We keep hearing from small food packers who still box their packets by hand. I'd like us to build them a compact, fully enclosed cartoning machine. It takes flat glued blanks, opens each one, puts a single packet in and closes both ends. We'd make about 40 a year, each to order for one customer and set up by us for one carton size. The first size is a tuck-end carton, 25 x 50 x 90 mm, without dust flaps. Its blank is 75 x 160 mm and about 1 mm thick. The packet is 22 x 46 x 85 mm and weighs up to 0.5 kg.

It has to do at least 40 cartons a minute, and a refill of blanks should last ten minutes. Packets arrive upright in single file at the rear, on the customer's own conveyor, which can be set to any height up to 1.4 m. Closed cartons leave upright on another side. People load blanks and take cartons away at 850 to 1,150 mm above the floor. The whole thing must stand in a bay of 2.2 x 2.0 m with its doors shut. It has to come in through an opening 1.6 m wide and 2.2 m high, with whatever sticks out taken off. Keep it under 750 kg. Customers have 230 V single phase at 16 A, and air at 6 bar.

The rooms are dry, but machines get wiped down every shift. Operators want to see the work from all sides. Guards go by ISO 13857, and nothing may run with a door open. Cartons will jam now and then. That mustn't break anything, and one person should be able to clear it by hand.

**Design reasoning**

**1. Seven jobs in a second and a half**

Forty a minute leaves 1.5 s a carton. Opening, two folds, two tucks, filling and discharge don't fit into that one after another, so each gets its own station and the cartons step past. A four-pole motor at 1,400 rpm through a 30:1 worm gives 46.7 cycles a minute, or 1.29 s each. A third of that (0.43 s) moves the cartons, and 0.86 s is left for work.

**2. A wheel, not a chain**

A lugged chain needs 6 x 212 = 1.27 m from first to last station, and as much again of empty return run. A wheel with eight pockets, centred 277.5 mm from its axis, has the same 212 mm pitch and only one idle pocket. It also fits a square cabinet of 1,200 mm. The magazine enters at 0°. Bottom fold, bottom tuck, filling, top fold, top tuck and discharge follow every 45°.

Two acetal star wheels, 15 mm thick, hold each carton near its ends. Each pocket side is a 3 mm spring leaf with a lip.

Wheels, full pockets and turret come to about 1 kg m². The index peaks at 5.5 x 0.785 / 0.43² = 23 rad/s², so it needs about 23 N m. The bought roller-cam indexer gives 300 N m and locks in the dwell.

**3. Lids that must not spring open**

A folded lid has to stay shut until it has slid on to the next plate. Air cylinders would lose that timing whenever speed changed or someone turned the machine by hand. Cams on the indexer's own shaft can't. The folder cams dwell for 130°, and their blades start to open 25° into the index. By then the carton has moved 16 mm, and its lid laps the slide plate's ramp by about 11 mm.

The camshaft runs parallel to the cabinet's diagonal, 125 mm beside it, because the four lifts then stand almost equally far to either side of it. One lever design serves them all: 250 mm long with its roller halfway, it turns 15 mm of cam into 30 mm of lift. On a 38-tooth, module 1 pinion, 30 mm is 30 / 19 rad = 90°, which swings a blade.

**4. Filling from above, driven from below**

The pusher travels 192 mm down. A cam and 2:1 lever would need 96 mm of cam lift within 105°, at a pressure angle near 38°, so the loader has a 400 W servo with rack and pinion. It gives 1.27 x 5 / 0.019 = 334 N, rated at 300 N after losses. Raising 5 kg at 6 m/s² takes 5 x (9.8 + 6) = 79 N.

Stacked above the parked pusher, the 393 mm drive plate would reach 1,920 mm, through the roof, with grease over open cartons. It hangs under the deck instead, and a 25 mm ram carries the pusher arm. At 300 N the 82.5 mm offset gives 24.8 N m, or 32 MPa in the ram's 20 mm ends, keyways aside.

Packets queue on a belt in a lane 23 mm wide, which turns 45° into the tunnel over the carton. Two spring leaves, 0.7 mm thick, hold the first one.

**5. Opening a flat blank**

Two 20 mm suction cups pull the end blank off the stack and stop at half stroke. An arm squares it there, and the cups draw it into the pocket. The three-position cylinder gives 188 N. The weak link is the cups, at 11 N each. Pushing four leaves 1 mm aside, at 4.3 N each with a friction of 0.2, would take about 4 x 4.3 x 1.34 = 23 N on a 42° slope, more than both cups hold. The lips therefore slope at 30°, which takes about 4 x 4.3 x 0.88 = 15 N.

**6. When a carton jams**

The gearmotor is rated at 105 N m and peaks at 160 N m, and a cycle should need 30 N m. A ball-detent limiter between them lets go at 50 N m. The top folder pushes through two springs that yield at 2 x 1.22 x 41.5 = 101 N, in case a packet stands proud. The servo could push with 900 N, so its drive's force limit is set at 300 N before the first run. With the limiter released, a handwheel on the camshaft turns the wheel and the four cam lifts by hand.

**7. Deck and cabinet**

Every station hangs from or stands on one deck, 1,090 mm square: 20 mm of 6061 aluminium under a 2 mm stainless skin that can be wiped. It weighs 83 kg. With 20 mm of steel under the same skin it would be 205 kg, which takes the 650 kg machine past its limit. The frame is 304 tube, mostly 50 x 50 x 3 mm. Blanks stand at 975 mm and cartons leave at 1,010 mm.

Eight doors of 8 mm clear polycarbonate give the view. Each has a coded switch. The rear infeed passes a fixed pane, so the door above it opens with the line in place.

**8. Power, air and leads**

- Worst current: 8.2 A inverter + 3.5 A servo drive + 2.3 A for the 24 V supply = 14.0 A.
- A safety relay drops both contactors, both drives' torque and the air. No valve has a closed centre, so every cylinder vents.
- Three 24 V gearmotors of 3 N m drive the belts.
- Leads run along the deck rails and rise through grommets. Lamp and door-switch leads go inside a post. The wheel carries none.

**Making 40 a year**

No part earns a mould or die.

- Frame: sawn tube, TIG welded, then passivated. Its walls are too thin to tap, so they take rivet nuts.
- Panels, boxes and the beds of the magazine and discharge belts: laser-cut and folded.
- Heads, arms and guide blocks: milled 6061, anodised. Inside corners carry a cutter radius or a relief hole.
- Wheels, guide arcs and ploughs: acetal plate, routed flat.
- Cams: 16MnCr5, milled, case-hardened, bore ground.
- Camshaft: all keyways cut in one set-up, which keeps the cams in phase.
- Bought: indexer, gearmotor, limiter, servo, cylinders, ball bushes, bearings, belts, switchgear.

**Order of assembly**

1. Weld the frame, fit its feet, then floor plate, gearmotor, electrical box and air plate.
2. On the bench, hang indexer, camshaft, lifts and loader drive under the deck.
3. Hoist the deck in by four eye bolts, fix it with twelve M8 screws and close the chain.
4. Fit discharge track, erecting arm, bottom folder and tucker, then the wheels.
5. Fit the top stations, ram, infeed and pusher, then cylinders and magazine.
6. Fit controls, roof and doors. Turn one cycle by hand, then fit the panels. Set the servo's force limit.

For service, the doors swing 180° and the four lower panels lift off.

**Check against the brief**

The model doesn't yet include the changes called for below before release: it still has the shorter discharge belt and an isolator inlet that faces straight out, and lacks the outside guards, the magazine cover with its switch, the brake's hand release and the ram's balance.

- 40 a minute: met by the drive at 46.7; running cartons at that rate, and upright on to the belt, is to be tested.
- Ten minutes of blanks: met. The 655 mm stack lasts 655 / 46.7 = 14 minutes.
- Packet of 0.5 kg: to be tested. Each leaf carries 2.5 N on a 45° slope, which without friction bends it about 1.1 mm, and it laps the packet by 3 mm. A leaf 0.5 mm thick would bend about 3 mm and could let the packet drop.
- Drawing the blank in: met on paper, 15 N against 22 N of suction; to be tested.
- Packet conveyor up to 1.4 m: met, the infeed belt is at 1,198 mm.
- Working heights: met, 975 and 1,010 mm.
- Bay: missed with the outside guards. The cabinet, the packet lane's mouth and guard, and the discharge guard take 1,200 + 54 + 390 + 550 = 2,194 of 2,200 mm, which leaves no room for a belt to take cartons from. A layout that shortens this line has to be worked out. Without guards and longer belt it is 1,977 x 1,750 mm over tracks, isolator and regulator. With them, the 1,977 mm must fit the bay's 2,000 mm side. The 23 mm left is too little for a plug in the isolator's inlet, which has to be turned or moved, and the magazine's cover needs room there too.
- Entry opening: met, at most 1,365 mm wide and 1,905 mm high, with lamp, discharge track and the magazine with its base off.
- Mass: met by estimate, 650 of 750 kg, before the outside guards, longer belt, magazine cover and ram's balance are added; to be weighed with them.
- Supply: met, 14.0 A of 16 A, with cylinders sized for 6 bar.
- Wiping down: to be tested. Most surfaces above the deck are stainless, anodised or plastic, but the lift rods, racks, pinions and springs are plain steel and need a film of oil, renewed after each wipe. Any that still rust have to be changed to stainless.
- View from all sides: met, with two clear doors on each of the four.
- ISO 13857: missed where product passes. The discharge opening, 66 x 96 mm, is about 300 mm from the wheel and needs 850 mm. The packet lane's 23 x 89 mm mouth is about 460 mm from the pusher and needs 850 mm too, and the magazine's opening is closed only by its stack. Before release, the packet lane still needs a guard that reaches 850 - 460 = 390 mm beyond its mouth, over the customer's conveyor, and the magazine a cover over its whole length, with a coded switch like a door's. How that cover clears the follower, the guide rods and their knobs has to be worked out. The discharge needs a guard that reaches 850 - 300 = 550 mm out, and a longer belt to take cartons from, since this one ends at 470 mm. Each refill then stops the machine, for which the spare speed leaves 655 / 40 - 14 = about 2 minutes; whether a refill fits into that is to be tested.
- No running with a door open: the circuit cuts power and air; to be tested on each machine. How long the drives run on isn't shown. Before release, that time has to be measured and compared with a hand's reach from door to wheel, by ISO 13855; if it is too long, the doors need locks.
- Jams: missed for the pusher, the rest to be tested. The limiter protects the main drive, and the force limit of 300 N the loader. But the servo's brake holds a pusher that has stopped inside a carton, which must be raised before the wheel can be turned by hand. Before release, the brake needs a hand release that works with the doors open, and the ram's weight must be balanced, so that it can't drop on a hand. The balance comes first: it has to carry about 5 x 9.8 = 49 N over 200 mm of travel, and its spring or counterweight, with a place under the deck, has to be worked out.
- 40 a year: not shown. These processes need no mould or die, but the hours for each machine have to be worked out against 40 / 52 = 0.8 machines a week.

design.py (build123d, millimetres) builds the pieces and their assembly, and ends with product, the parts list, where each made piece names the folder of its shop programs. Its other words: bodies: what moves as one, the first standing still; joins: how the copies of a body hold; joints: a tree, each at 0 in the pose drawn; stops: copies that meet at the end of a range; couples: gears, screws, belts and cables; followers: pushed along until they touch; springs: their two ends; cables: drawn only; order: each copy with the way it comes from, and how far; show: about six seconds of the product at work; bends: pressed aside as the other moves; yearly: how many are made in a year; spec: the ratings, loads, sizes and flows of such a product; drives: what moves each axis; tools: tool points with their payload. Part 1 of 7:

FILE: design.py
"""Compact rotary cartoner: an eight-pocket star wheel erects, fills and closes small folding cartons."""

import math
from contextlib import contextmanager

from build123d import *


# ---------------------------------------------------------------- cabinet
HALF = 600  # half the cabinet's side
TUBE, TUBE_R = 50, 5
TUBE_WALL, VENT_D = 3, 4
INNER, MID = HALF - TUBE, HALF - TUBE / 2
BASE_Z, DECK_Z, TOP_Z = 100, 870, 1895
FLOOR_Z = BASE_Z + TUBE
FOOT_PLATE_T, FOOT_D, FOOT_H = 16, 100, 38
POST_Z = BASE_Z + FOOT_PLATE_T
POST_EXIT_Z, POST_TOP_EXIT_Z, POST_EXIT_D, POST_WAY = 700, 1795, 24, (13, 6.4)  # where two cables leave a post
LOOM_BAR, LOOM_BAR_AT = (24, 144, 3), (-300, 300)
BEARER, BEARER_X, FLOOR_SCREW_Y, FLOOR_T = 40, (-350, 20, 350), (-450, 450), 10
DECK_HALF, DECK_T, SKIN_T = INNER - 5, 20, 2  # room for a frame welded to ISO 13920 B; the joint is sealed with silicone
UNDER_Z = DECK_Z - SKIN_T - DECK_T
LEDGE, LIFTING_EYE = (1000, 40, 8), (470, 400)
DECK_SCREW_AT, DECK_SCREW_EDGE = (-350, 0, 350), INNER - LEDGE[1] / 2
ROOF_HALF, ROOF_T, ROOF_SCREW_AT = 597, 5, (-450, 450)
ROOF_SLEEVE = (8, 16, 1.5)  # its diameter, and its flange
SHEET, BEND_R = 1.5, 2
PANEL = (1094, 666, 20)
PANEL_PEG_AT, PANEL_PEG_IN, PANEL_PEG_D, PANEL_PEG_H, PANEL_PEG_HOLE = (-400, 400), 11, 10, 3.3, 11
PANEL_STOP = (200, 8, 40)
PANEL_HOOK, PANEL_HOOK_AT = (5, 18, 3), (-70, 70)  # thickness, depth under the flange, height of the tooth
PANEL_HANDLE_AT, PANEL_HANDLE_Z, LOCK_Z, LOCK_D = (-300, 300), 570, 793, 22
HANDLE_PITCH, HANDLE_D, HANDLE_OUT, HANDLE_BEND = 120, 22, 50, 24

# ---------------------------------------------------------------- guard
DOOR_T, DOOR_GAP, DOOR_SWING = 8, 3, 180
HINGE_Z, HINGE_LEAF, HINGE_KNUCKLE, HINGE_HOLE = (990, 1370, 1750), (40, 54, 6), 12, (25, 16)
DOOR_HANDLE_AT, DOOR_HANDLE_Z = 50, 1380
DISCHARGE_NOTCH, MAGAZINE_NOTCH, CONTROL_NOTCH = ((33, 1106), (72, 1018)), ((130, 1169),), ((105, 1169),)  # steps: from the middle, up to
CONTROL_WINDOW = (272, 515, 1440, 1640)
DOOR_STOP, CATCH_UP, CATCH_AT, MAGNET, STRIKER_T = (30, 22, 36), 22, 28, (20, 7), 5  # a catch at each door's foot, so far from its free edge
CATCH_IN = HALF - DOOR_T - STRIKER_T - MAGNET[1]
MULLION, MULLION_AT, FEED_PANEL_SCREW_Z = 20, (20, 530), (900, 1090, 1280)  # for the fixed pane round the infeed
OUTFEED_SILL, OUTFEED_SILL_SCREW = (86, 1010), 40  # closes the notch round the belt: half its width, and its top
HOOD, HOOD_T, HOOD_X, HOOD_SLOT = (228, 280, 98), 4, 500, 18  # lines the magazine's notch
HOOD_OPENING, HOOD_SILL, HOOD_SCREW_Y, HOOD_SILL_SCREW_Y = ((60, 980), (48, 1139)), (20, 160, 32), 70, 50  # half widths, up to
SWITCH_AT, SWITCH, SWITCH_HOLE = 30, (50, 22, 26), 17
ACTUATOR, ACTUATOR_HOLE, ACTUATOR_Z = (44, 16, 10), 14, 1828
SWITCH_IN = HALF - DOOR_T - ACTUATOR[2] - SWITCH[1] / 2
SWITCH_LEAD_AT, LEAD_HOLE = 70, 12
TOWER_AT, TOWER_BASE_D, TOWER_SCREW_R = 560, 80, 29
TOWER_D, TOWER_POLE_D, TOWER_LAMP_Z, TOWER_LAMP_H = 50, 18, 2224, 62
TOWER_LEAD, RAIL_ENTRY, RAIL_ENTRY_D = (568, 552), (574, 508), 16  # holes for its lead in the top rail
CONTROL_BOX, CONTROL_X, CONTROL_Z = (275, 230, 80), 585, 1530
CONTROL_SCREW_Y, CONTROL_SCREW_IN, CONTROL_LEAD_Y, CONTROL_LEAD_D, CONTROL_BRACE_T = (-50, 20, 90), 17, -92, 20, 8
SCREEN, SCREEN_AT, SCREEN_CUT, SCREEN_STUD = (204, 162, 5), (-22, 0), (186, 132), (80, 73)
BUTTON_X, BUTTON_Y, BUTTON_HOLE = 110, (80, 20, -40), 22.3  # standard 22 mm buttons
COVER_LIP, COVER_SCREW_IN = 22, 14

# ---------------------------------------------------------------- carton and wheel
CARTON = (25, 50, 90)  # radial, tangential, high
TAB = 10  # a tuck-end sleeve without dust flaps, both lids on its outer wall
LID = CARTON[0] + TAB
PACKET = (22, 46, 85)
SLIDE_Z, SLIDE_T, SLIDE_R = 1010, 5, (258, 286)
CARTON_MID_Z = SLIDE_Z + CARTON[2] / 2
POCKETS, WHEEL_R, WHEEL_T, WHEEL_Z = 8, 290, 15, (1018, 1080)
STEP = 360 / POCKETS
POCKET_R, POCKET_W, POCKET_FLOOR = WHEEL_R - CARTON[0] / 2, CARTON[1] + 0.5, WHEEL_R - CARTON[0]
JAW_T, JAW_SLOT, JAW_ROOT, JAW_PINCH, JAW_LIP, JAW_NOSE = 3, 8, 252, 0.3, 1, 6.8  # each side of a pocket is a spring, whose nose leads the carton in at 30 degrees
WHEEL_WINDOW_R, WHEEL_WINDOW_D, SPACER_R, SPACER_D, SPIGOT_D = 180, 76, 125, 25, 14
HUB_PILOT, HUB_PCD, HUB_DOWEL_ANGLE, DOWEL_L = 60, 100, 30, 24
COLUMN_Z, COLUMN_D, COLUMN_FLANGE, COLUMN_BORE, COLUMN_SEAT = 878, 80, (130, 14), 40, 100
COLLAR, COLLAR_PCD, COLUMN_WASHER = (140, 84, 12), 122, (17, 50, 8)
ARC_R, ARC_Z, ARC_T, ARC_SPAN, ARC_LEAD = (291.4, 326), 1051, 10, (-9, 112), (4, 2.5)  # 0.3 outside the carton's corners; its lead-in: depth and angle
PILLAR_D, PILLAR_STUD, SLIDE_PILLAR_R, ARC_PILLAR_R = 16, 14, 272, 315
ARC_ANGLES = [STEP / 2 + k * STEP for k in range(6)]
SLIDE_START, SLIDE_RAMP, SLIDE_TONGUE = 28, (4, 10), (347, 60)  # the ramp: depth and angle
LID_CLEAR = math.degrees(math.asin(SLIDE_START / SLIDE_R[0]))  # each side of a folder, for the swinging lid
SLIDE_FIRST = STEP + LID_CLEAR
ENTRY_PLATE_T, ENTRY_PLATE_R, ENTRY_PLATE_FIRST, ENTRY_RAMP, ENTRY_PILLAR_R, ENTRY_PILLAR_ANGLES = 4, 232, -9, (2, 15), 245, (-4, 11)
HOLD_DOWN_LAST, HOLD_DOWN_GAP, HOLD_DOWN_SPACER = 50, 0.5, (36, 20, 26)  # from the top folder to this angle past it

# ---------------------------------------------------------------- stations, anticlockwise from the magazine
BOTTOM_FOLD, BOTTOM_TUCK, LOAD, TOP_FOLD, TOP_SET, DISCHARGE = (k * STEP for k in range(1, 7))
STATION_POST_D, POST_FOOT, POST_FOOT_HOLE = 25, (56, 40), 20
POST_SET_Z = (12, 28)
SHORT_POST, MIDDLE_POST, TALL_POST = 200, 330, 480
ARM_W, ARM_T, ARM_TAIL, ARM_SCREW_X, SLIT = 36, 25, 34, -24, 2
LIFT_R, LIFT_STROKE, LIFT_ROD_D, LIFT_ROD_Y = 360, 30, 16, 35
SHORT_ROD, LONG_ROD = 205, 490
GUIDE_BLOCK, GUIDE_SCREW_Y, BALL_BUSH = (40, 132, 74), 57, (16, 28, 70)
YOKE, YOKE_PAD, YOKE_SEAT = (28, 100, 20), (30, 6), 4
HEAD, HEAD_SCREW_Y = (28, 116, 20), 51
MODULE, PINION_TEETH, GEAR_W, PINION_HUB, PINION_BORE, BACKLASH = 1, 38, 12, (24, 10), 12, 0.1
PINION_R = MODULE * PINION_TEETH / 2
RACK_H, RACK_HOLE_X = 17, 9  # its holes from the pitch line
FOLD_R, FOLD_OFFSET, FOLD_POST_Y, FOLD_RACK_Y = 310, 16, 96, 40
FOLD_DROP = CARTON[2] / 2 + FOLD_OFFSET + 0.5  # of a folder's axis from the carton's middle: the blades close the lid flush
SET_COLLAR, RELIEF_PLAY = (28, 12), 0.1  # DIN 705
FOLD_RACK, FOLD_RACK_HOLES = (-14, 46), (-9, 1)
BLADE, BLADE_HUB, BLADE_Y = (4, 16, 42), 11, (-16, 16)  # two to a folder, with the tab guide between them
FOLD_NOSE, FOLD_SHAFT_HALF, FOLD_FLAT = 20, 113, (6, 5)  # a flat: half its length, and its height
TUCK_PAD, TUCK_PAD_R = (12, 48, 10), 263
LID_RAIL_T, LID_RAIL_R, LID_RAIL_ANGLES, LID_RAIL_TAIL = 20, (234, 278, 288.5), (-31, -27, -14), (232, 256)
LID_RAIL_DROP = CARTON[2] / 2 + CARTON[0] - 0.5 - LID_RAIL_T / 2  # its edge backs the crease of the tab
PLOUGH_T, PLOUGH_R, PLOUGH_TIP, PLOUGH_THROAT, PLOUGH_SCREW_X = 12, 306, 303, (270, 279, -16), (224, 240)
TAB_GUIDE_T, TAB_CURVE, TAB_SCREW_X = 10, ((281, -19), (266.4, -5.3), (266, 14.2)), (238, 250)
KEEPER_POST_R, SHOE, SHOE_RAMP, SHOE_HOLE_Y = 440, (18, 100, 37), (25, 6), 10
SEATER_POST_R, SEATER_R, SEATER_GUIDE_R, SEATER_ARM_Z, SEATER_STROKE = 455, 274, 302, 1225, 40
SEATER_PAD_Z, SEATER_PAD_H, SEATER_ROD, SEATER_ROD_D = 1140, 85, 261, 10
SEATER_LUG, SEATER_ROD_SEAT, SEATER_STEP = 39, 10, (128, 10)  # the arm is thinner over the pad
SEATER_ROD_OUT, SEATER_THREAD = 38, 16  # ISO 6432, bore 16: WF + AM, and AM
TWIN, TWIN_STROKE, TWIN_HOLE, TWIN_HOLE_X, TWIN_PLATE_HOLE = (83, 36), 100, (11, 14), 22, 14  # guided cylinders, bore 20
TWIN_LENGTH, TWIN_PORTS = {"picker": 215, "ejector": 165}, {"picker": (-55, -145, -200), "ejector": (-55, -145)}
TWIN_GAP, TWIN_PLATE, TWIN_PLATE_H, TWIN_ARM, TWIN_Z = 6, 10, 30, 120, 1050
MOUTH_X = POCKET_FLOOR + TWIN_STROKE  # the face of the first blank
CUP_H, CUP_Y, BAR, PICKER_Y, EJECTOR_X = 21, (-14, 10), (20, 12), -165, 140
PICKER_PAUSE = 50  # the stroke of the picker's rear piston, against which it waits for the erecting arm
VACUUM_Y = -48
ERECTOR_AT, ERECTOR_SWING = (MOUTH_X - PICKER_PAUSE, CARTON[1] / 2), 90
ERECTOR_H, ERECTOR_PCD, ERECTOR_HEAD, ERECTOR_SCREWS = 75, 70, (56, 8), ((-19.5, 8), (-18, -12))
ROTARY, ROTARY_HOLE, ERECTOR_END_R = (70, 150, 55), 25, 7
ERECTING_T, ERECTING_Y, ERECTING_FOOT, ERECTING_FLAG = 10, (-20, 3, 30), (26, 12), (-12, 26)
LOADER_STROKE, RAM_D, RAM_END_D = 200, 25, 20
LOADER_PLATE_R, LOADER_PLATE, LOADER_PLATE_Y, LOADER_PLATE_SCREWS = 410, (12, 393), (-90, 45), (-70, -22, 26)
RAIL_L, RAIL_PITCH, RAIL_H, CARRIAGE_HOLE, LOADER_PINION_Z = 280, 60, 28, 13, 620  # profile rail 15
RAM_BLOCK, RAM_BLOCK_BACK, LOADER_RACK_Y, LOADER_RACK_HALF = (42, 70, 44), (-32, -18.5), -34, 115
LOADER_RACK_HOLES, LOADER_RACK_DOWELS, RACK_DOWEL, RACK_SLOT_L = (-100, -35, 35, 100), (-75, 75), (6, 24), 8
CARRIAGE_Z, HOME_SENSOR_Y, SERVO_PCD, SERVO_PILOT = LOADER_PINION_Z + LOADER_STROKE / 2, 27, 52, 40
RAM_COLLAR, RAM_COLLAR_PCD = (38, 50, 62), 50  # its diameter, height and flange
LOADER_STOP, LOADER_STOP_Y, LOADER_STOP_SCREW, BUFFER, BUFFER_Z = (20, 25, 58), 26, 6.5, (20, 15), 45
FEED_Z, FEED_HEADROOM = 1198, 4  # the infeed belt's top, and the room over a packet
PUSHER, PUSHER_Z = (22, 42, 215), FEED_Z + PACKET[2] + FEED_HEADROOM  # parked, it stays in the tunnel
TUNNEL, TUNNEL_Z, TUNNEL_BLOCK_T, TUNNEL_POST_R, TUNNEL_ARM_Z = (PACKET[0] + 1, PACKET[1] + 1), 1118, 20, 430, (1148, 1175)
TUNNEL_HOLE, PACKET_SENSOR_Z = 7, 1240
FEED_SIDE_T, FEED_BED, FEED_COVER_H, FEED_BOTTOM, FEED_END, FEED_STEP = 3, (42, 25), 12, 1160, -392, 0.3  # a packet steps down off the belt by so much
FEED_CORNER, FEED_BEND_R, FEED_SKIRT = 93, {-1: 60, 1: 115}, -35  # the lane turns 45 degrees so far before the tunnel, and is wider in its bend
FEED_ARM_Y, FEED_BED_SCREW_Y, FEED_COVER_SCREW_Y = -200, (0, -90, -290), (-70, -200, -345, -378)
FEED_FILLER_Y, FEED_FILLER_SCREWS = -312, ((-352, 1225), (-352, 1270))
FEED_ROLLER_D, FEED_BELT, FEED_ROLLER_Y, FEED_AXLE_D, FEED_AXLE_PLAY, FEED_SET_Z = 30, (40, 1.5), (50, -365), 12, 0.1, -5
FEED_AXIS_Z, FEED_BED_Z, FEED_TOP = FEED_Z - FEED_BELT[1] - FEED_ROLLER_D / 2, FEED_Z - FEED_BELT[1] - FEED_BED[1] / 2, PUSHER_Z + FEED_COVER_H
FEED_WALL, FEED_WALL_Z, FEED_MID = TUNNEL[0] / 2 + FEED_SIDE_T, FEED_Z + 1, FEED_SIDE_T + (FEED_BED[0] - TUNNEL[0]) / 2  # the belt's middle lies so far beside the lane's
FEED_OUTSIDE, TUNNEL_REACH = FEED_MID + FEED_BED[0] / 2 + FEED_SIDE_T, TUNNEL_POST_R - POCKET_R - FEED_WALL
DEAD_PLATE_Z, DEAD_PLATE_SCREWS, HORN_TIP, HORN_SCREWS = 1140, ((-30, 1168), (-30, 1188)), (-9, -85), ((-3, -29), (3, -38))
LEAF, LEAF_R, LEAF_NOSE, LEAF_CLAMP, LEAF_CLAMP_T, LEAF_SCREW_Y, LEAF_WINDOW = (73, 36, 0.7), 2, (7.5, 3.5), 12, 2.5, 10, (-12, 6)
LEAF_TOP = FEED_Z + LEAF_R + LEAF[0]  # at the tunnel's walls their slopes lie one step under the dead plate

# ---------------------------------------------------------------- main drive, under the deck on the cabinet's diagonal
CAM_Y, CAM_Z, CAMSHAFT_D, CAMSHAFT_HALF = 125, 680, 30, 500
INDEX_ANGLE, INDEX_PITCH_R, INDEX_ROLLER, INDEX_RIB = 120, 130, 26, (78, 98)
INDEX_DRUM_R, INDEX_PILOT, INDEX_SCREW_R = 165, 110, 138
CAM_BASE_R, CAM_LIFT, CAM_T, CAM_HUB, CAM_ROLLER = 45, 15, 12, (54, 20), 26
CAM_PEAK, CAM_DWELL, CAM_RISE = 240, 20, 70  # tucker and setter: camshaft angle of the peak, half its dwell, each flank
FOLD_PEAK, FOLD_DWELL, FOLD_RISE = 320, 65, 50  # the folders hold their lids until these have slid on to the next plate
CAM_POSE = 135
LEVER_L, LEVER_T, LEVER_SIDE, LEVER_BRACKET, BRACKET_HOLE = 2 * CAM_Y, 12, 7, (20, 50), 15
PIVOT_Z = CAM_Z + CAM_BASE_R + CAM_ROLLER / 2 + CAM_LIFT / 2
YOKE_Z = PIVOT_Z + CAM_ROLLER / 2 + YOKE_PAD[1]  # at mid-stroke
SPRING_L = UNDER_Z - YOKE_Z - YOKE[2]  # at mid-stroke
SPRING_D, SPRING_WIRE, SPRING_COILS, SPRING_FREE = 23, 2, 14, 120
PILLOW_X, PILLOW_H, PILLOW_BOLT, PILLOW_FOOT, HANGER_W, HANGER_SCREWS = 425, 42.9, 60.5, (165, 48, 17), 40, (-60, 0, 60)  # UCP206
CHAIN_X, CHAIN_PITCH, CHAIN_LINKS, SPROCKET_TEETH = -175, 12.7, 90, 19  # ISO 606 08B
CHAIN_C = (CHAIN_LINKS - SPROCKET_TEETH) / 2 * CHAIN_PITCH
SPROCKET_R = CHAIN_PITCH / 2 / math.sin(math.pi / SPROCKET_TEETH)
REDUCER_X, REDUCER_H, REDUCER_CENTRES, REDUCER_RATIO, REDUCER_FOOT = -60, 88, 63, 30, (62, 55)
SUBPLATE, SUBPLATE_SLOT, CHAIN_TAKE_UP = (240, 220, 12), (100, 70), 40
REDUCER_Z = FLOOR_Z + SUBPLATE[2] + REDUCER_H
REDUCER_Y = CAM_Y - math.sqrt(CHAIN_C**2 - (CAM_Z - REDUCER_Z) ** 2)
ENCODER_X, HANDWHEEL_X, ENCODER_SCREW_Z = 462, -465, 70

# ---------------------------------------------------------------- tracks
ROLLER_D, ROLLER_W, BELT_W, BELT_T = 50, 76, 70, 2
TRACK_INNER, TRACK_SIDE_T, TRACK_SIDE_Z, TRACK_END = 40, 10, (-24, 29), 24
BED_T, BED_H, BED_END, BED_SCREW_Z = 2, 22, 32, 11
GEARMOTOR, GEARMOTOR_PCD, GEARMOTOR_PILOT = (52, 120), 40, 26
TRACK_ROD_D, TRACK_ROD_Z, CROSS_CLAMP, CROSS_OFFSET = 16, -8, (55, 35, 35), 20
MAGAZINE_Y, MAGAZINE_TAIL, MAGAZINE_L = CARTON[0] / 2, 1235, 840
MAGAZINE_Z = SLIDE_Z - LID - BELT_T - ROLLER_D / 2
MAGAZINE_RODS, MAGAZINE_BED_SCREWS, MAGAZINE_POST_Y, MAGAZINE_POST = (395, 695), (60, 300, 540, 780), 90, 176
MAGAZINE_BASE_X, MAGAZINE_BASE_HALF, MAGAZINE_BASE_T, MAGAZINE_BASE_SCREWS = (368, 890), 112, 16, (400, 500)
BLANK_W, STACK_L, GUIDE_L, GUIDE_T, GUIDE_ROD_L = CARTON[0] + CARTON[1], 655, 785, 8, 63
SHOULDER_RAIL, SHOULDER_RAIL_Z, SHOULDER_SCREWS = (70, 12, 16), 1001.5, (20, 55)
GUIDE_Z, NEAR_GUIDE_H, FAR_GUIDE_H, GUIDE_ROD_Z = 985, 40, 120, 1000
FINGER_Z, FINGER_D, FINGER_T, FINGER_OFFSET, BLANK_SENSOR = (1025, 1090), 18, 2, 2.5, (110, 1090)  # the sensor looks over the follower
FOLLOWER_SHOE, FOLLOWER_T, FOLLOWER_SCREWS, FOLLOWER_KNOB = (145, 70, 100), 8, ((15, 25), (15, 70)), (18, 108)
FOLLOWER_REBATE = (11, 37)  # clears the shoulder rail
OUTFEED_START, OUTFEED_L = MOUTH_X, 680
OUTFEED_Z = SLIDE_Z - BELT_T - ROLLER_D / 2
OUTFEED_RODS, OUTFEED_BED_SCREWS, OUTFEED_POST_X, OUTFEED_POST = (85, 185), (50, 247, 440, 630), 72, 126
OUTFEED_GUIDE, OUTFEED_GUIDE_IN, OUTFEED_KNOBS = (700, 31, 28), 27, (60, 640)

# ---------------------------------------------------------------- electrics and air
SWITCH_BOX, SWITCH_BOX_T, SWITCH_BOX_AT, SWITCH_BOX_FEET = (660, 450, 170), 2.5, (-400, -70), ((-250, 90), (250, 90))
DIN_X, DIN_Y, DIN_L, DIN_SCREWS = -95, (95, -45, -165), 400, (-192, 192)  # 35 mm top-hat rails
INVERTER, INVERTER_AT, SERVO_DRIVE, SERVO_DRIVE_AT = (72, 120, 140), (180, 95), (55, 120, 135), (270, 95)
BOARD, BOARD_AT, BOARD_HOLE, BOARD_STANDOFF = (110, 72, 1.6), (225, -45), (50, 31), 9.5
ISOLATOR, ISOLATOR_Z, ISOLATOR_SCREW, ISOLATOR_GLAND = (70, 170, 70), 720, 92, (18, 15, 50)  # outside, on the rear post
REGULATOR_X, REGULATOR_Z, REGULATOR_SCREW_Y = 30, 540, (45, 78)  # beside it
SERVICE_IN, MAINS_WAY_Z, HOSE_WAY_Z, VALVE_WAY_Z = 8, 560, 380, 660  # their leads cross the post
FAN, FAN_FLANGE, FAN_HOLE = (92, 38), (116, 12), 52
SERVICE_AT, SERVICE_WINDOW, SERVICE_COLLAR, SERVICE_SCREW_Y = (217, -100), (130, 130), (15, 20), 30  # the fan's intake
BOX_EARTH, COVER_EARTH, DECK_EARTH, PANEL_EARTH, POST_EARTH_Y, FRAME_EARTH_Z = (150, -175), (95, -185), (-430, -480), (470, 400), -563, (600, 690)
ENTRY_X, ENTRY_Z, ENTRY_PITCH, ENTRY_HOLES, ENTRY_SCREW = -95, 140, 15, 24, 190
AIR_PLATE, AIR_PLATE_T, AIR_PLATE_AT, AIR_PLATE_FEET = (400, 300, 60), 4, (420, 0), (-160, 160)
MANIFOLD_AT, MANIFOLD_L, VENTURI_AT, VALVES, VALVE_PITCH, VALVE_BASE = (40, 200), 156, (160, 200), 6, 20, 21
BUSHING_D, BUSHING_PCD = 32, 16
BUSHINGS = {"picker": (457, -165), "ejector": (140, -476), "seater": (372, 372), "loader": (-370, 322), "outfeed": (-215, -365), "magazine": (470, 175)}

# ---------------------------------------------------------------- standard parts
PITCH = {3: 0.5, 4: 0.7, 5: 0.8, 6: 1, 8: 1.25, 10: 1.5, 12: 1.75, 16: 2}
CLEAR = {3: 3.4, 4: 4.5, 5: 5.5, 6: 6.6, 8: 9, 10: 11, 12: 13.5}
CAP_HEAD = {3: 5.5, 4: 7, 5: 8.5, 6: 10, 8: 13, 10: 16, 12: 18, 16: 24}  # ISO 4762
COUNTERBORE = {4: 8, 5: 10, 6: 11, 8: 15, 10: 18}
SOCKET = {3: 2.5, 4: 3, 5: 4, 6: 5, 8: 6, 10: 8, 12: 10, 16: 14}
BUTTON_HEAD = {3: 5.7, 4: 7.6, 5: 9.5, 6: 10.5, 8: 14}  # ISO 7380
NUT = {4: (7, 3.2), 6: (10, 3), 10: (16, 5), 12: (15, 2.5), 22: (27, 3)}  # all but M4 are thin
WASHER = {5: (5.3, 10, 1), 6: (6.4, 12, 1.6), 8: (8.4, 16, 1.6), 10: (10.5, 30, 2.5), 12: (13, 30, 6)}
SPRING_WASHER, LARGE_WASHER = (10.2, 16, 2.5), (8.4, 24, 2)  # DIN 7980 and ISO 7093
RIVET_NUT = {4: (6, 4.7, 9.5, 4.5), 6: (9, 7.2, 12.5, 6.5)}  # hole, bore of the neck, length as set, thread
CLINCH_NUT = {3: (4.2, 0.9, 6.3, 1.5), 4: (5.4, 0.9, 7.9, 2), 5: (6.4, 0.9, 8.7, 2)}  # hole, shank, body and its height
CIRCLIP = {12: (11.5, 1, 1.8, 3.3, 1.7, 3.4, 3.3), 20: (19, 1.2, 2.6, 4, 2, 4, 3.6)}  # DIN 471: groove, thickness, back; a lug's height, hole and width; gap
KEY = {4: (4, 2.5, 1.8), 5: (5, 3, 2.3), 6: (6, 3.5, 2.8), 8: (7, 4, 3.3), 12: (8, 5, 3.3)}  # DIN 6885 by width: height, depth in shaft, depth in hub
CAM_KEY, FOLD_KEY, ERECTOR_KEY, RAM_KEY, COLUMN_KEY_W = (8, 25), (4, 16), (5, 20), (6, 18), 12  # width and length
BEARING = {6001: (12, 28, 8, 17.1), 6004: (20, 42, 12, 27)}
FLANGED_BUSH = {"lever": (12, 18, 12, 24), "folder": (12, 18, 20, 24), "seater": (10, 16, 16, 22)}
BUSH_FLANGE, RUNNING_PLAY, PRESS, LEAD_IN, CUTTER_R = 3, 0.04, 0.02, 0.5, 5.5
BEARING_SEAT, BUSH_OVERSIZE = 0.01, 0.04  # k6 on a shaft; s7 on a bush as sold

UP, DOWN, EAST, WEST, NORTH, SOUTH = (0, 0, 1), (0, 0, -1), (1, 0, 0), (-1, 0, 0), (0, 1, 0), (0, -1, 0)
ON, UNDER, CUT = (Align.CENTER, Align.CENTER, Align.MIN), (Align.CENTER, Align.CENTER, Align.MAX), Mode.SUBTRACT


# ================================================================ places
def frame(at, z=UP, x=None):
    return Location(Plane(origin=at, z_dir=z, x_dir=x))


def point(place, *at):
    return tuple(round(v, 4) for v in (place * Pos(*at)).position)


def heading(place, way):
    return tuple(round(v, 6) for v in (place * Pos(*way)).position - place.position)


def along(way, length):
    return tuple(v * length for v in way)


def polar(r, angle):
    return r * math.cos(math.radians(angle)), r * math.sin(math.radians(angle))


def ring(d, count, first=0):
    return [polar(d / 2, first + k * 360 / count) for k in range(count)]


def corners(x, y):
    return [(-x, -y), (x, -y), (x, y), (-x, y)]


def level(spots, z):
    return [(x, y, z) for x, y in spots]


def plan(places, spots):
    """Where spots of these places lie, seen from above."""
    return [point(place, x, y, 0)[:2] for place in places for x, y in spots]


def station(angle):
    """x points out through the pocket, y the way that the wheel turns."""
    return Rot(0, 0, angle)


FACES = [Rot(0, 0, 90 * k) for k in range(4)]  # discharge, magazine, feed and service side; each lies toward its own -y
DRIVE = station(BOTTOM_FOLD)
LOADER = station(LOAD)
LIFTS = {"bottom folder": BOTTOM_FOLD, "bottom tucker": BOTTOM_TUCK, "top folder": TOP_FOLD, "top setter": TOP_SET}
RESTS_HIGH = ("bottom folder", "top setter")  # their springs do the work, and their cams only bring them back
CAMS = dict(zip(LIFTS, ("Bottom folder cam", "Lifting cam", "Top folder cam", "Dropping cam")))
PICKER = Pos(MOUTH_X - CUP_H + TWIN_PLATE + TWIN_GAP, PICKER_Y, TWIN_Z) * Rot(0, 0, 180)
EJECTOR = Pos(EJECTOR_X, 2 - MOUTH_X - TWIN_PLATE - TWIN_GAP, TWIN_Z) * Rot(0, 0, 90)
ERECTOR = Pos(*ERECTOR_AT, DECK_Z)
MAGAZINE = Pos(MAGAZINE_TAIL, MAGAZINE_Y, MAGAZINE_Z) * Rot(0, 0, 180)
OUTFEED = Pos(0, -OUTFEED_START, OUTFEED_Z) * Rot(0, 0, -90)
REDUCER = DRIVE * Pos(REDUCER_X, REDUCER_Y, REDUCER_Z)
CONTROL = frame((CONTROL_X, CONTROL_BOX[0] / 2 - INNER, CONTROL_Z), EAST, NORTH)
SWITCHGEAR = frame((*SWITCH_BOX_AT, FLOOR_Z + SWITCH_BOX[1] / 2), WEST, SOUTH)
AIR = frame((*AIR_PLATE_AT, FLOOR_Z), EAST, NORTH)
SERVICE_POST = FACES[2] * Pos(MID, -MID)
ISOLATOR_PLACE = SERVICE_POST * frame((TUBE / 2, (TUBE - ISOLATOR[0]) / 2, ISOLATOR_Z), EAST, NORTH)
REGULATOR = SERVICE_POST * frame((REGULATOR_X, -TUBE / 2, REGULATOR_Z), SOUTH, EAST)
LOAD_TUNNEL = LOADER * Pos(POCKET_R, 0)  # the packets come along y, at the heights of the machine
INFEED = LOAD_TUNNEL * Pos(0, -FEED_CORNER) * Rot(0, 0, STEP)  # likewise, square to the cabinet's rear
STATION_POSTS = {  # each faces its work along its own +x
    **{f"{name} {side}": station(LIFTS[name]) * Pos(LIFT_R, y) * Rot(0, 0, 180) for name in ("bottom folder", "top folder") for side, y in (("in", -FOLD_POST_Y), ("out", FOLD_POST_Y))},
    "seater": DRIVE * Pos(SEATER_POST_R, 0) * Rot(0, 0, 180),
    "keeper": station(BOTTOM_TUCK) * Pos(KEEPER_POST_R, 0) * Rot(0, 0, 180),
    "tunnel": LOADER * Pos(TUNNEL_POST_R, (TUNNEL[1] + TUNNEL_BLOCK_T) / 2) * Rot(0, 0, 180),
    "infeed": INFEED * Pos(FEED_OUTSIDE + TUNNEL_REACH, FEED_ARM_Y) * Rot(0, 0, 180),
    "picker": PICKER * Pos(-TWIN_HOLE_X, TWIN_ARM, -TWIN_Z) * Rot(0, 0, -90),
    "ejector": EJECTOR * Pos(-TWIN_HOLE_X, -TWIN_ARM, -TWIN_Z) * Rot(0, 0, 90),
}
SLIDE_PILLARS = [polar(SLIDE_PILLAR_R, a) for a in ARC_ANGLES[1:]] + [polar(ARC_PILLAR_R, DISCHARGE)]
ENTRY_PILLARS = [polar(ENTRY_PILLAR_R, a) for a in ENTRY_PILLAR_ANGLES]
ARC_PILLARS = [polar(ARC_PILLAR_R, a) for a in ARC_ANGLES]
OUTFEED_POSTS = plan([OUTFEED], [(x - CROSS_OFFSET, side * OUTFEED_POST_X) for x in OUTFEED_RODS for side in (-1, 1)])
MAGAZINE_POSTS = plan([MAGAZINE], [(x - CROSS_OFFSET, side * MAGAZINE_POST_Y) for x in MAGAZINE_RODS for side in (-1, 1)])
MAGAZINE_BOLTS = [(x, MAGAZINE_Y + side * MAGAZINE_POST_Y) for x in MAGAZINE_BASE_SCREWS for side in (-1, 1)]
DECK_BOLTS = plan(FACES, [(x, -DECK_SCREW_EDGE) for x in DECK_SCREW_AT])
INDEXER_BOLTS = plan([DRIVE], ring(2 * INDEX_SCREW_R, 6))
HANGERS = [DRIVE * Pos(side * PILLOW_X, CAM_Y, UNDER_Z) for side in (1, -1)]
LOADER_BOLTS = plan([LOADER], [(LOADER_PLATE_R + LOADER_PLATE[0] / 2, y) for y in LOADER_PLATE_SCREWS])
ROOF_SCREWS = plan(FACES, [(x, -MID) for x in ROOF_SCREW_AT])
TOWER_SCREWS = [(TOWER_AT + TOWER_SCREW_R, TOWER_AT), (TOWER_AT, TOWER_AT - TOWER_SCREW_R)]
KEY_WAY = (0, *polar(1, CAM_PEAK - CAM_POSE)[::-1])  # where all the camshaft's keys point


def pivot(lift):
    """A lift's lever pivot, in the plane of its cam: x points along the lever, z away from the indexer."""
    x, y = polar(LIFT_R, LIFTS[lift] - BOTTOM_FOLD)
    return DRIVE * frame((x, 0 if y > CAM_Y else LEVER_L, PIVOT_Z), EAST if x > 0 else WEST, NORTH if y > CAM_Y else SOUTH)


def lever_bracket(lift):
    return frame(point(pivot(lift), 0, 0, -LEVER_SIDE - LEVER_T - BUSH_FLANGE - LEVER_BRACKET[0] / 2), UP, heading(pivot(lift), UP))


def on_camshaft(x, way=None):
    """z lies along the camshaft, away from the indexer, and x toward the key."""
    return DRIVE * frame((x, CAM_Y, CAM_Z), way or (WEST if x < 0 else EAST), KEY_WAY)


CAM_X = {lift: polar(LIFT_R, angle - BOTTOM_FOLD)[0] for lift, angle in LIFTS.items()}
CAMSHAFT_KEYS = [0, CHAIN_X - 10, HANDWHEEL_X - 17, *(x + math.copysign(CAM_HUB[1] / 2, x) for x in CAM_X.values())]


# ================================================================ features
def block(x, y, z, mode=Mode.ADD):
    """A box between two values on each axis."""
    with Locations((min(x), min(y), min(z))):
        Box(abs(x[1] - x[0]), abs(y[1] - y[0]), abs(z[1] - z[0]), align=Align.MIN, mode=mode)


def boss(spots, way, d, length):
    with Locations(*[frame(at, way) for at in spots]):
        Cylinder(d / 2, length, align=ON)


def drill(spots, face, d, depth, lead=0):
    """Holes at spots on a face that looks toward `face`; lead chamfers their mouths."""
    with Locations(*[frame(at, face) for at in spots]):
        Cylinder(d / 2, depth, align=UNDER, mode=CUT)
        if lead:
            Cone(d / 2, d / 2 + lead, lead, align=UNDER, mode=CUT)


def tap(spots, face, m, depth):
    """Blind threads, drilled three pitches deeper."""
    drill(spots, face, m, depth)
    drill(spots, face, m - PITCH[m], depth + 3 * PITCH[m])


def counterbore(spots, face, m, depth, sink):
    drill(spots, face, CLEAR[m], depth)
    drill(spots, face, COUNTERBORE[m], sink)


def countersink(spots, face, m, depth):
    drill(spots, face, CLEAR[m], depth, lead=(2.24 * m - CLEAR[m]) / 2)


def rivet_holes(rows):
    """Countersunk holes in a tube's wall; each row is (thread, spots, face)."""
    for m, spots, face in rows:
        drill(spots, face, RIVET_NUT[m][0], TUBE_WALL, lead=1)


def shaft_keyway(r, spots, width, length):
    """Closed keyways toward +x in a shaft along z."""
    with BuildSketch(Plane.YZ.offset(r - KEY[width][1])) as slots:
        with Locations(*[(0, z) for z in spots]):
            SlotOverall(length, width, rotation=90)
    extrude(slots.sketch, KEY[width][0], mode=CUT)


def hub_keyway(r, z, width):
    block((0, r + KEY[width][2]), (-width / 2, width / 2), z, CUT)


def outline(points, plane=Plane.XY, radius=0):
    """Corners take `radius`, or their own as a third value."""
    with BuildSketch(plane) as sketch:
        with BuildLine():
            Polyline(*[p[:2] for p in points], close=True)
        make_face()
        for x, y, r, *_ in [(*p, radius) for p in points]:
            if r:
                fillet(sketch.vertices().sort_by_distance((x, y, 0))[0], r)
    return sketch.sketch


def mirrored(side):
    return side + [(x, -y, *r) for x, y, *r in side[::-1]]


def turned(points):
    """Revolves a profile of (radius, z) about z."""
    revolve(outline(points, Plane.XZ), Axis.Z)


def pin(d, z0, z1, lead=LEAD_IN):
    turned([(0, z0), (d / 2 - lead, z0), (d / 2, z0 + lead), (d / 2, z1 - lead), (d / 2 - lead, z1), (0, z1)])


def tube_section(plane, side=TUBE):
    with BuildSketch(plane) as section:
        RectangleRounded(side, side, TUBE_R)
        RectangleRounded(side - 2 * TUBE_WALL, side - 2 * TUBE_WALL, TUBE_R - TUBE_WALL, mode=CUT)
    return section.sketch


def channel_section(plane, width, height, t, r):
    """A folded U, its back on the plane's x axis."""
    with BuildSketch(plane) as section:
        with Locations((0, height)):
            RectangleRounded(width, 2 * height, r + t)
            RectangleRounded(width - 2 * t, 2 * height - 2 * t, r, mode=CUT)
        with Locations((0, 2 * height)):
            Rectangle(2 * width, 2 * height, mode=CUT)
    return section.sketch


def angle_section(plane, a, b, t, r):
    """A folded L, its heel at the plane's origin."""
    with BuildSketch(plane) as section:
        with Locations((a, b)):
            RectangleRounded(2 * a, 2 * b, r + t)
            RectangleRounded(2 * a - 2 * t, 2 * b - 2 * t, r, mode=CUT)
        Rectangle(a, b, align=Align.MIN, mode=Mode.INTERSECT)
    return section.sketch


def tray(w, h, depth, t=SHEET, r=BEND_R):
    """A sheet on z = 0 with its four edges folded up; the corners stay open, as reliefs."""
    extrude(channel_section(Plane.XZ, w, depth, t, r), h / 2 - r - t - 0.5, both=True)
    extrude(channel_section(Plane.YZ, h, depth, t, r), w / 2 - r - t - 0.5, both=True)


def nose_profile(post_d, reach, width):
    """The plan of a clamp arm: a tail to slit behind the post, and a nose toward +x."""
    w, n, root = ARM_W / 2, width / 2, post_d / 2 + 8
    side = [(-ARM_TAIL, w), (reach, w)] if n == w else [(-ARM_TAIL, w), (root, w), (root + w - n, n, CUTTER_R), (reach, n)]
    return outline(mirrored(side), radius=4)


def clamp_arm(reach, width=ARM_W, post_d=STATION_POST_D):
    extrude(nose_profile(post_d, reach, width), ARM_T, dir=UP)
    drill([(0, 0, ARM_T)], UP, post_d, ARM_T, LEAD_IN)
    block((-ARM_TAIL, 0), (-SLIT / 2, SLIT / 2), (0, ARM_T), CUT)
    drill([(ARM_SCREW_X, ARM_W / 2, ARM_T / 2)], NORTH, CLEAR[6], ARM_W / 2)
    drill([(ARM_SCREW_X, 0, ARM_T / 2)], NORTH, 6, ARM_W / 2)


# ================================================================ frame: TIG-welded stainless tube
HINGE_HEIGHTS = [z + side * HINGE_HOLE[1] - POST_Z for z in HINGE_Z for side in (-1, 1)]
POST_NUTS = [(6, [(0, -TUBE / 2, z) for z in HINGE_HEIGHTS], SOUTH), (6, [(TUBE / 2, 0, z) for z in HINGE_HEIGHTS], EAST)]
CONTROL_LEAD, *CONTROL_SPOTS = ((CONTROL_X - CONTROL_SCREW_IN - MID, TUBE / 2, CONTROL_Z + y - POST_Z) for y in (CONTROL_LEAD_Y, *CONTROL_SCREW_Y))
RAIL_NUTS = [
    (6, [(x, 0, TUBE / 2) for x in ROOF_SCREW_AT], UP),
    (4, [(side * SWITCH_AT + x, MID - SWITCH_IN, -TUBE / 2) for side in (-1, 1) for x in (-SWITCH_HOLE, SWITCH_HOLE)], DOWN),
]
RIVET_NUTS = {  # a tube's wall is too thin to tap
    "Post": POST_NUTS,
    "Tower post": POST_NUTS,
    "Service post": [
        (6, POST_NUTS[0][1][2:], SOUTH),  # the feed door hangs on two hinges
        POST_NUTS[1],
        (4, [(TUBE / 2, (TUBE - ISOLATOR[0]) / 2, ISOLATOR_Z + side * ISOLATOR_SCREW - POST_Z) for side in (-1, 1)], EAST),
        (4, [(0, -TUBE / 2, REGULATOR_Z + y - POST_Z) for y in REGULATOR_SCREW_Y], SOUTH),
    ],
    "Control post": [*POST_NUTS, (6, CONTROL_SPOTS, NORTH)],
    "Top rail": RAIL_NUTS,
    "Tower rail": [*RAIL_NUTS, (4, [(y, MID - x, TUBE / 2) for x, y in TOWER_SCREWS], UP)],
    "Floor bearer": [(6, [(0, y, BEARER / 2) for y in FLOOR_SCREW_Y], UP)],
}


def post(piece, exit_d, *lead_holes):
    """Its outer faces look toward +x and -y."""
    with BuildPart() as part:
        extrude(tube_section(Plane.XY), TOP_Z - TUBE - POST_Z)
        rivet_holes(RIVET_NUTS[piece])
        drill([(0, TUBE / 2, POST_EXIT_Z - POST_Z)], NORTH, exit_d, TUBE_WALL)  # cable exit or weld vent
        for at, face, d in lead_holes:
            drill([at], face, d, TUBE_WALL)
    return part.part


def make_post():
    return post("Post", VENT_D)


def make_control_post():
    return post("Control post", POST_EXIT_D, (CONTROL_LEAD, NORTH, CONTROL_LEAD_D))


def make_tower_post():
    return post("Tower post", POST_EXIT_D, ((-TUBE / 2, 0, POST_TOP_EXIT_Z - POST_Z), WEST, POST_EXIT_D))


SERVICE_WAYS = [((side * TUBE / 2, SERVICE_IN, MAINS_WAY_Z), (side, 0, 0)) for side in (-1, 1)] + [((-SERVICE_IN, side * TUBE / 2, z), (0, side, 0)) for z in (HOSE_WAY_Z, VALVE_WAY_Z) for side in (-1, 1)]


def make_service_post():
    return post("Service post", VENT_D, *(((x, y, z - POST_Z), face, RAIL_ENTRY_D) for (x, y, z), face in SERVICE_WAYS))


def top_rail(piece, *lead_holes):
    with BuildPart() as part:
        extrude(tube_section(Plane.YZ), HALF, both=True)
        for side in (-1, 1):  # mitres
            extrude(outline([(side * HALF, -TUBE / 2), (side * HALF, TUBE / 2), (side * INNER, TUBE / 2)]), TUBE, both=True, mode=CUT)
        rivet_holes(RIVET_NUTS[piece])
        drill([(x, MID - SWITCH_IN, -TUBE / 2) for x in (-SWITCH_LEAD_AT, SWITCH_LEAD_AT)], DOWN, LEAD_HOLE, TUBE_WALL)
        for (x, y), face, d in lead_holes:
            drill([(y, MID - x, face[2] * TUBE / 2)], face, d, TUBE_WALL)
    return part.part


def make_top_rail():
    return top_rail("Top rail")


def make_tower_rail():
    return top_rail("Tower rail", (TOWER_LEAD, UP, LEAD_HOLE), (RAIL_ENTRY, DOWN, RAIL_ENTRY_D))


def make_deck_rail():
    with BuildPart() as part:
        extrude(tube_section(Plane.YZ), INNER, both=True)
        drill([(0, TUBE / 2, -12)], NORTH, VENT_D, TUBE_WALL)  # weld vent
    return part.part


def make_base_rail():
    with BuildPart() as part:
        extrude(tube_section(Plane.YZ), INNER, both=True)
        drill([(x, PANEL_PEG_IN - TUBE / 2, TUBE / 2) for x in PANEL_PEG_AT], UP, PANEL_PEG_D, TUBE_WALL)
        drill([(0, 0, -TUBE / 2)], DOWN, VENT_D, TUBE_WALL)  # weld vent
    return part.part


def make_floor_bearer():
    with BuildPart() as part:
        extrude(tube_section(Plane.XZ, BEARER), INNER, both=True)
        rivet_holes(RIVET_NUTS["Floor bearer"])
    return part.part


def make_foot_plate():
    with BuildPart() as part:
        with BuildSketch():
            RectangleRounded(TUBE, TUBE, TUBE_R)
            Circle(8, mode=CUT)  # M16
        extrude(amount=FOOT_PLATE_T)
    return part.part


def make_deck_ledge():
    with BuildPart() as part:
        Box(*LEDGE, align=UNDER)
        drill([(x, 0, 0) for x in DECK_SCREW_AT], UP, 8, LEDGE[2])
    return part.part


def make_panel_stop():
    with BuildPart() as part:
        Box(*PANEL_STOP, align=UNDER)
        drill([(0, -PANEL_STOP[1] / 2, LOCK_Z - DECK_Z + TUBE)], SOUTH, 8, PANEL_STOP[1])
    return part.part


def make_panel_hook():
    """Its tooth stands in the panel's top flange, so that an unlocked panel stays until it is lifted; x points outward."""
    t, depth, tooth = PANEL_HOOK
    back = PANEL[2] - PANEL_PEG_IN - t / 2
    with BuildPart() as part:
        extrude(outline([(0, -depth), (back + t, -depth), (back + t, tooth, 1), (back, tooth, 1), (back, -tooth, 1), (0, -tooth)]), t, dir=UP)
    return part.part


def make_door_stop():
    """Its face, at y = 0, carries a door's magnet or the outfeed sill."""
    w, t, h = DOOR_STOP
    with BuildPart() as part:
        block((-w / 2, w / 2), (0, t), (0, h))
        tap([(0, 0, CATCH_UP)], SOUTH, 4, 12)
    return part.part


def make_feed_mullion():
    """Carries the fixed pane round the infeed, and the magnet of the door above it."""
    catch = FEED_TOP + CATCH_UP
    with BuildPart() as part:
        block((-MULLION / 2, MULLION / 2), (0, MULLION), (0, FEED_TOP + DOOR_STOP[2] - DECK_Z))
        tap([(0, 0, z - DECK_Z) for z in (*FEED_PANEL_SCREW_Z, catch)], SOUTH, 4, 12)
    return part.part


def make_loom_bar():
    """The cables along a deck rail are tied to it through its slots."""
    with BuildPart() as part:
        with BuildSketch():
            RectangleRounded(*LOOM_BAR[:2], 4)
            with GridLocations(1, 20, 1, 6):
                SlotOverall(12, 5, mode=CUT)
        extrude(amount=LOOM_BAR[2])
    return part.part


FLOOR_TAPS = {
    10: plan([REDUCER], corners(*SUBPLATE_SLOT)),
    6: [point(SWITCHGEAR, x, 0, z)[:2] for x, z in SWITCH_BOX_FEET] + [point(AIR, x, 0, AIR_PLATE[2] - 20)[:2] for x in AIR_PLATE_FEET],
}


def make_floor_plate():
    with BuildPart() as part:
        with BuildSketch():
            RectangleRounded(2 * DECK_HALF, 2 * DECK_HALF, 12)
        extrude(amount=-FLOOR_T)
        drill([(x, y, 0) for x in BEARER_X for y in FLOOR_SCREW_Y], UP, CLEAR[6], FLOOR_T)
        for m, spots in FLOOR_TAPS.items():
            drill(level(spots, 0), UP, m, FLOOR_T)
    return part.part


# ================================================================ deck
DECK_TAPS = {  # for what stands on the deck
    5: ring(COLLAR_PCD, 3) + plan([LOADER * Pos(LIFT_R, 0)], ring(RAM_COLLAR_PCD, 3)),
    6: plan(STATION_POSTS.values(), corners(POST_FOOT_HOLE, POST_FOOT_HOLE))
    + plan([station(a) for a in LIFTS.values()], [(LIFT_R, -GUIDE_SCREW_Y), (LIFT_R, GUIDE_SCREW_Y)])
    + plan([ERECTOR], ring(ERECTOR_PCD, 4)),
    8: SLIDE_PILLARS + ENTRY_PILLARS + ARC_PILLARS + OUTFEED_POSTS + MAGAZINE_BOLTS + corners(*LIFTING_EYE),
}

DECK_OPENINGS = {
    INDEX_PILOT: [(0, 0)],
    LIFT_ROD_D + 1: plan([station(a) for a in LIFTS.values()], [(LIFT_R, -LIFT_ROD_Y), (LIFT_R, LIFT_ROD_Y)]),
    24: [ERECTOR_AT],
    RAM_D + 4: [polar(LIFT_R, LOAD)],
    BUSHING_D: list(BUSHINGS.values()),
}
HANGING_BOLTS = plan(HANGERS, [(0, y) for y in HANGER_SCREWS]) + plan(map(lever_bracket, LIFTS), [(0, -BRACKET_HOLE), (0, BRACKET_HOLE)])
DECK_SINK, DECK_SUNK = {6: 7, 8: 9, 10: 11}, {6: LOADER_BOLTS, 8: DECK_BOLTS + HANGING_BOLTS, 10: INDEXER_BOLTS}


def make_deck():
    with BuildPart() as part:
        with BuildSketch():
            RectangleRounded(2 * DECK_HALF, 2 * DECK_HALF, 8)
        extrude(amount=-DECK_T)
        for d, spots in [*DECK_OPENINGS.items(), *DECK_TAPS.items(), (6, [*plan([ERECTOR], corners(ROTARY_HOLE, ROTARY_HOLE)), DECK_EARTH])]:
            drill(level(spots, 0), UP, d, DECK_T)
        for m, spots in DECK_SUNK.items():
            counterbore(level(spots, 0), UP, m, DECK_T, DECK_SINK[m])
    return part.part


def make_deck_skin():
    """Every screw that enters the deck from above can be reached through it."""
    with BuildPart() as part:
        with BuildSketch():
            RectangleRounded(2 * DECK_HALF, 2 * DECK_HALF, 8)
        extrude(amount=SKIN_T)
        for d, spots in [*((d + 1.5, at) for d, at in DECK_OPENINGS.items()), *((CLEAR[m], at) for m, at in DECK_TAPS.items()), *((COUNTERBORE[m], at) for m, at in DECK_SUNK.items())]:
            drill(level(spots, SKIN_T), UP, d, SKIN_T)
    return part.part


# ================================================================ panels, doors and boxes
def panel(window=None):
    """Its outside lies on z = 0, and y points up."""
    w, h, depth = PANEL
    with BuildPart() as part:
        tray(w, h, depth)
        low = FLOOR_Z + h / 2
        drill([(x, PANEL_HANDLE_Z - low + side * HANDLE_PITCH / 2, 0) for x in PANEL_HANDLE_AT for side in (-1, 1)], DOWN, CLEAR[8], SHEET)
        drill([(0, LOCK_Z - low, 0)], DOWN, LOCK_D + 0.4, SHEET)
        drill([(x, -h / 2, PANEL_PEG_IN) for x in PANEL_PEG_AT], SOUTH, PANEL_PEG_HOLE, SHEET)
        drill([(x, h / 2, PANEL_PEG_IN) for x in PANEL_HOOK_AT], NORTH, PANEL_PEG_HOLE, SHEET)
        if window:
            with BuildSketch():
                with Locations(window):
                    RectangleRounded(*SERVICE_WINDOW, 8)
            extrude(amount=SHEET, mode=CUT)
    return part.part


def make_panel():
    return panel()


def make_service_panel():
    _, y, z = point(SWITCHGEAR, *SERVICE_AT, 0)
    return panel((y, z - FLOOR_Z - PANEL[1] / 2))


DOORS = (("Discharge door", "Discharge door"), ("Control door", "Magazine door"), ("Door", "Feed door"), ("Door", "Door"))  # left and right, on each face
NOTCHES = {"Discharge door": DISCHARGE_NOTCH, "Magazine door": MAGAZINE_NOTCH, "Control door": CONTROL_NOTCH}


def door_foot(piece):
    """Where its lower catch is, from the middle of the face, and the height that it stands over."""
    if piece == "Feed door":
        return MULLION_AT[0], FEED_TOP
    return CATCH_AT + (NOTCHES[piece][-1][0] if piece in NOTCHES else 0), DECK_Z


def door(piece, window=None):
    """x runs from the middle of the cabinet's face to the hinges, y up from the floor."""
    catch, sill = door_foot(piece)
    x0, x1, y0, y1 = DOOR_GAP / 2, INNER - DOOR_GAP, sill + DOOR_GAP, TOP_Z - TUBE - DOOR_GAP
    foot, edge = [], x0
    for x, y in NOTCHES.get(piece, ()):
        foot, edge = [*foot, (edge, y), (x, y)], x
    with BuildPart() as part:
        extrude(outline([*foot, (edge, y0), (x1, y0), (x1, y1), (x0, y1)], Plane.XY.offset(-DOOR_T / 2), 6), DOOR_T, dir=UP)
        top = DOOR_T / 2
        drill([(INNER - HINGE_HOLE[0], z + side * HINGE_HOLE[1], top) for z in HINGE_Z if z > sill for side in (-1, 1)], UP, CLEAR[6], DOOR_T)
        drill([(DOOR_HANDLE_AT, DOOR_HANDLE_Z + side * HANDLE_PITCH / 2, top) for side in (-1, 1)], UP, CLEAR[8], DOOR_T)
        drill([(catch, sill + CATCH_UP, top), *((SWITCH_AT + side * ACTUATOR_HOLE, ACTUATOR_Z, top) for side in (-1, 1))], UP, CLEAR[4], DOOR_T)
        if window:
            a, b, low, high = window
            extrude(outline([(a, low), (b, low), (b, high), (a, high)], radius=8), DOOR_T, both=True, mode=CUT)
    return part.part


def make_door():
    return door("Door")


def make_feed_door():
    return door("Feed door")


def make_discharge_door():
    return door("Discharge door")


def make_magazine_door():
    return door("Magazine door")


def make_control_door():
    return door("Control door", CONTROL_WINDOW)


FEED_PANEL_SCREWS, FEED_LEAD = [(x, z) for x in MULLION_AT for z in FEED_PANEL_SCREW_Z], (-BUSHINGS["loader"][0], FEED_AXIS_Z)


def make_feed_panel():
    """The fixed pane under the feed door, with x and y as for a door; the infeed fills its notch."""
    x0, x1, y0 = DOOR_GAP / 2, INNER - DOOR_GAP, DECK_Z + DOOR_GAP
    near, far = (round(-point(INFEED, x, 0, 0)[0]) for x in (-FEED_WALL - 2, FEED_OUTSIDE + 2))
    notch = [(far, FEED_TOP), (far, FEED_BOTTOM - 4), (near, FEED_BOTTOM - 4), (near, FEED_TOP)]
    with BuildPart() as part:
        extrude(outline([(x0, y0), (x1, y0), (x1, FEED_TOP), *notch, (x0, FEED_TOP)], radius=6), DOOR_T, dir=UP)
        drill(level(FEED_PANEL_SCREWS, DOOR_T), UP, CLEAR[4], DOOR_T)
        drill([(*FEED_LEAD, DOOR_T)], UP, LEAD_HOLE, DOOR_T)
    return part.part
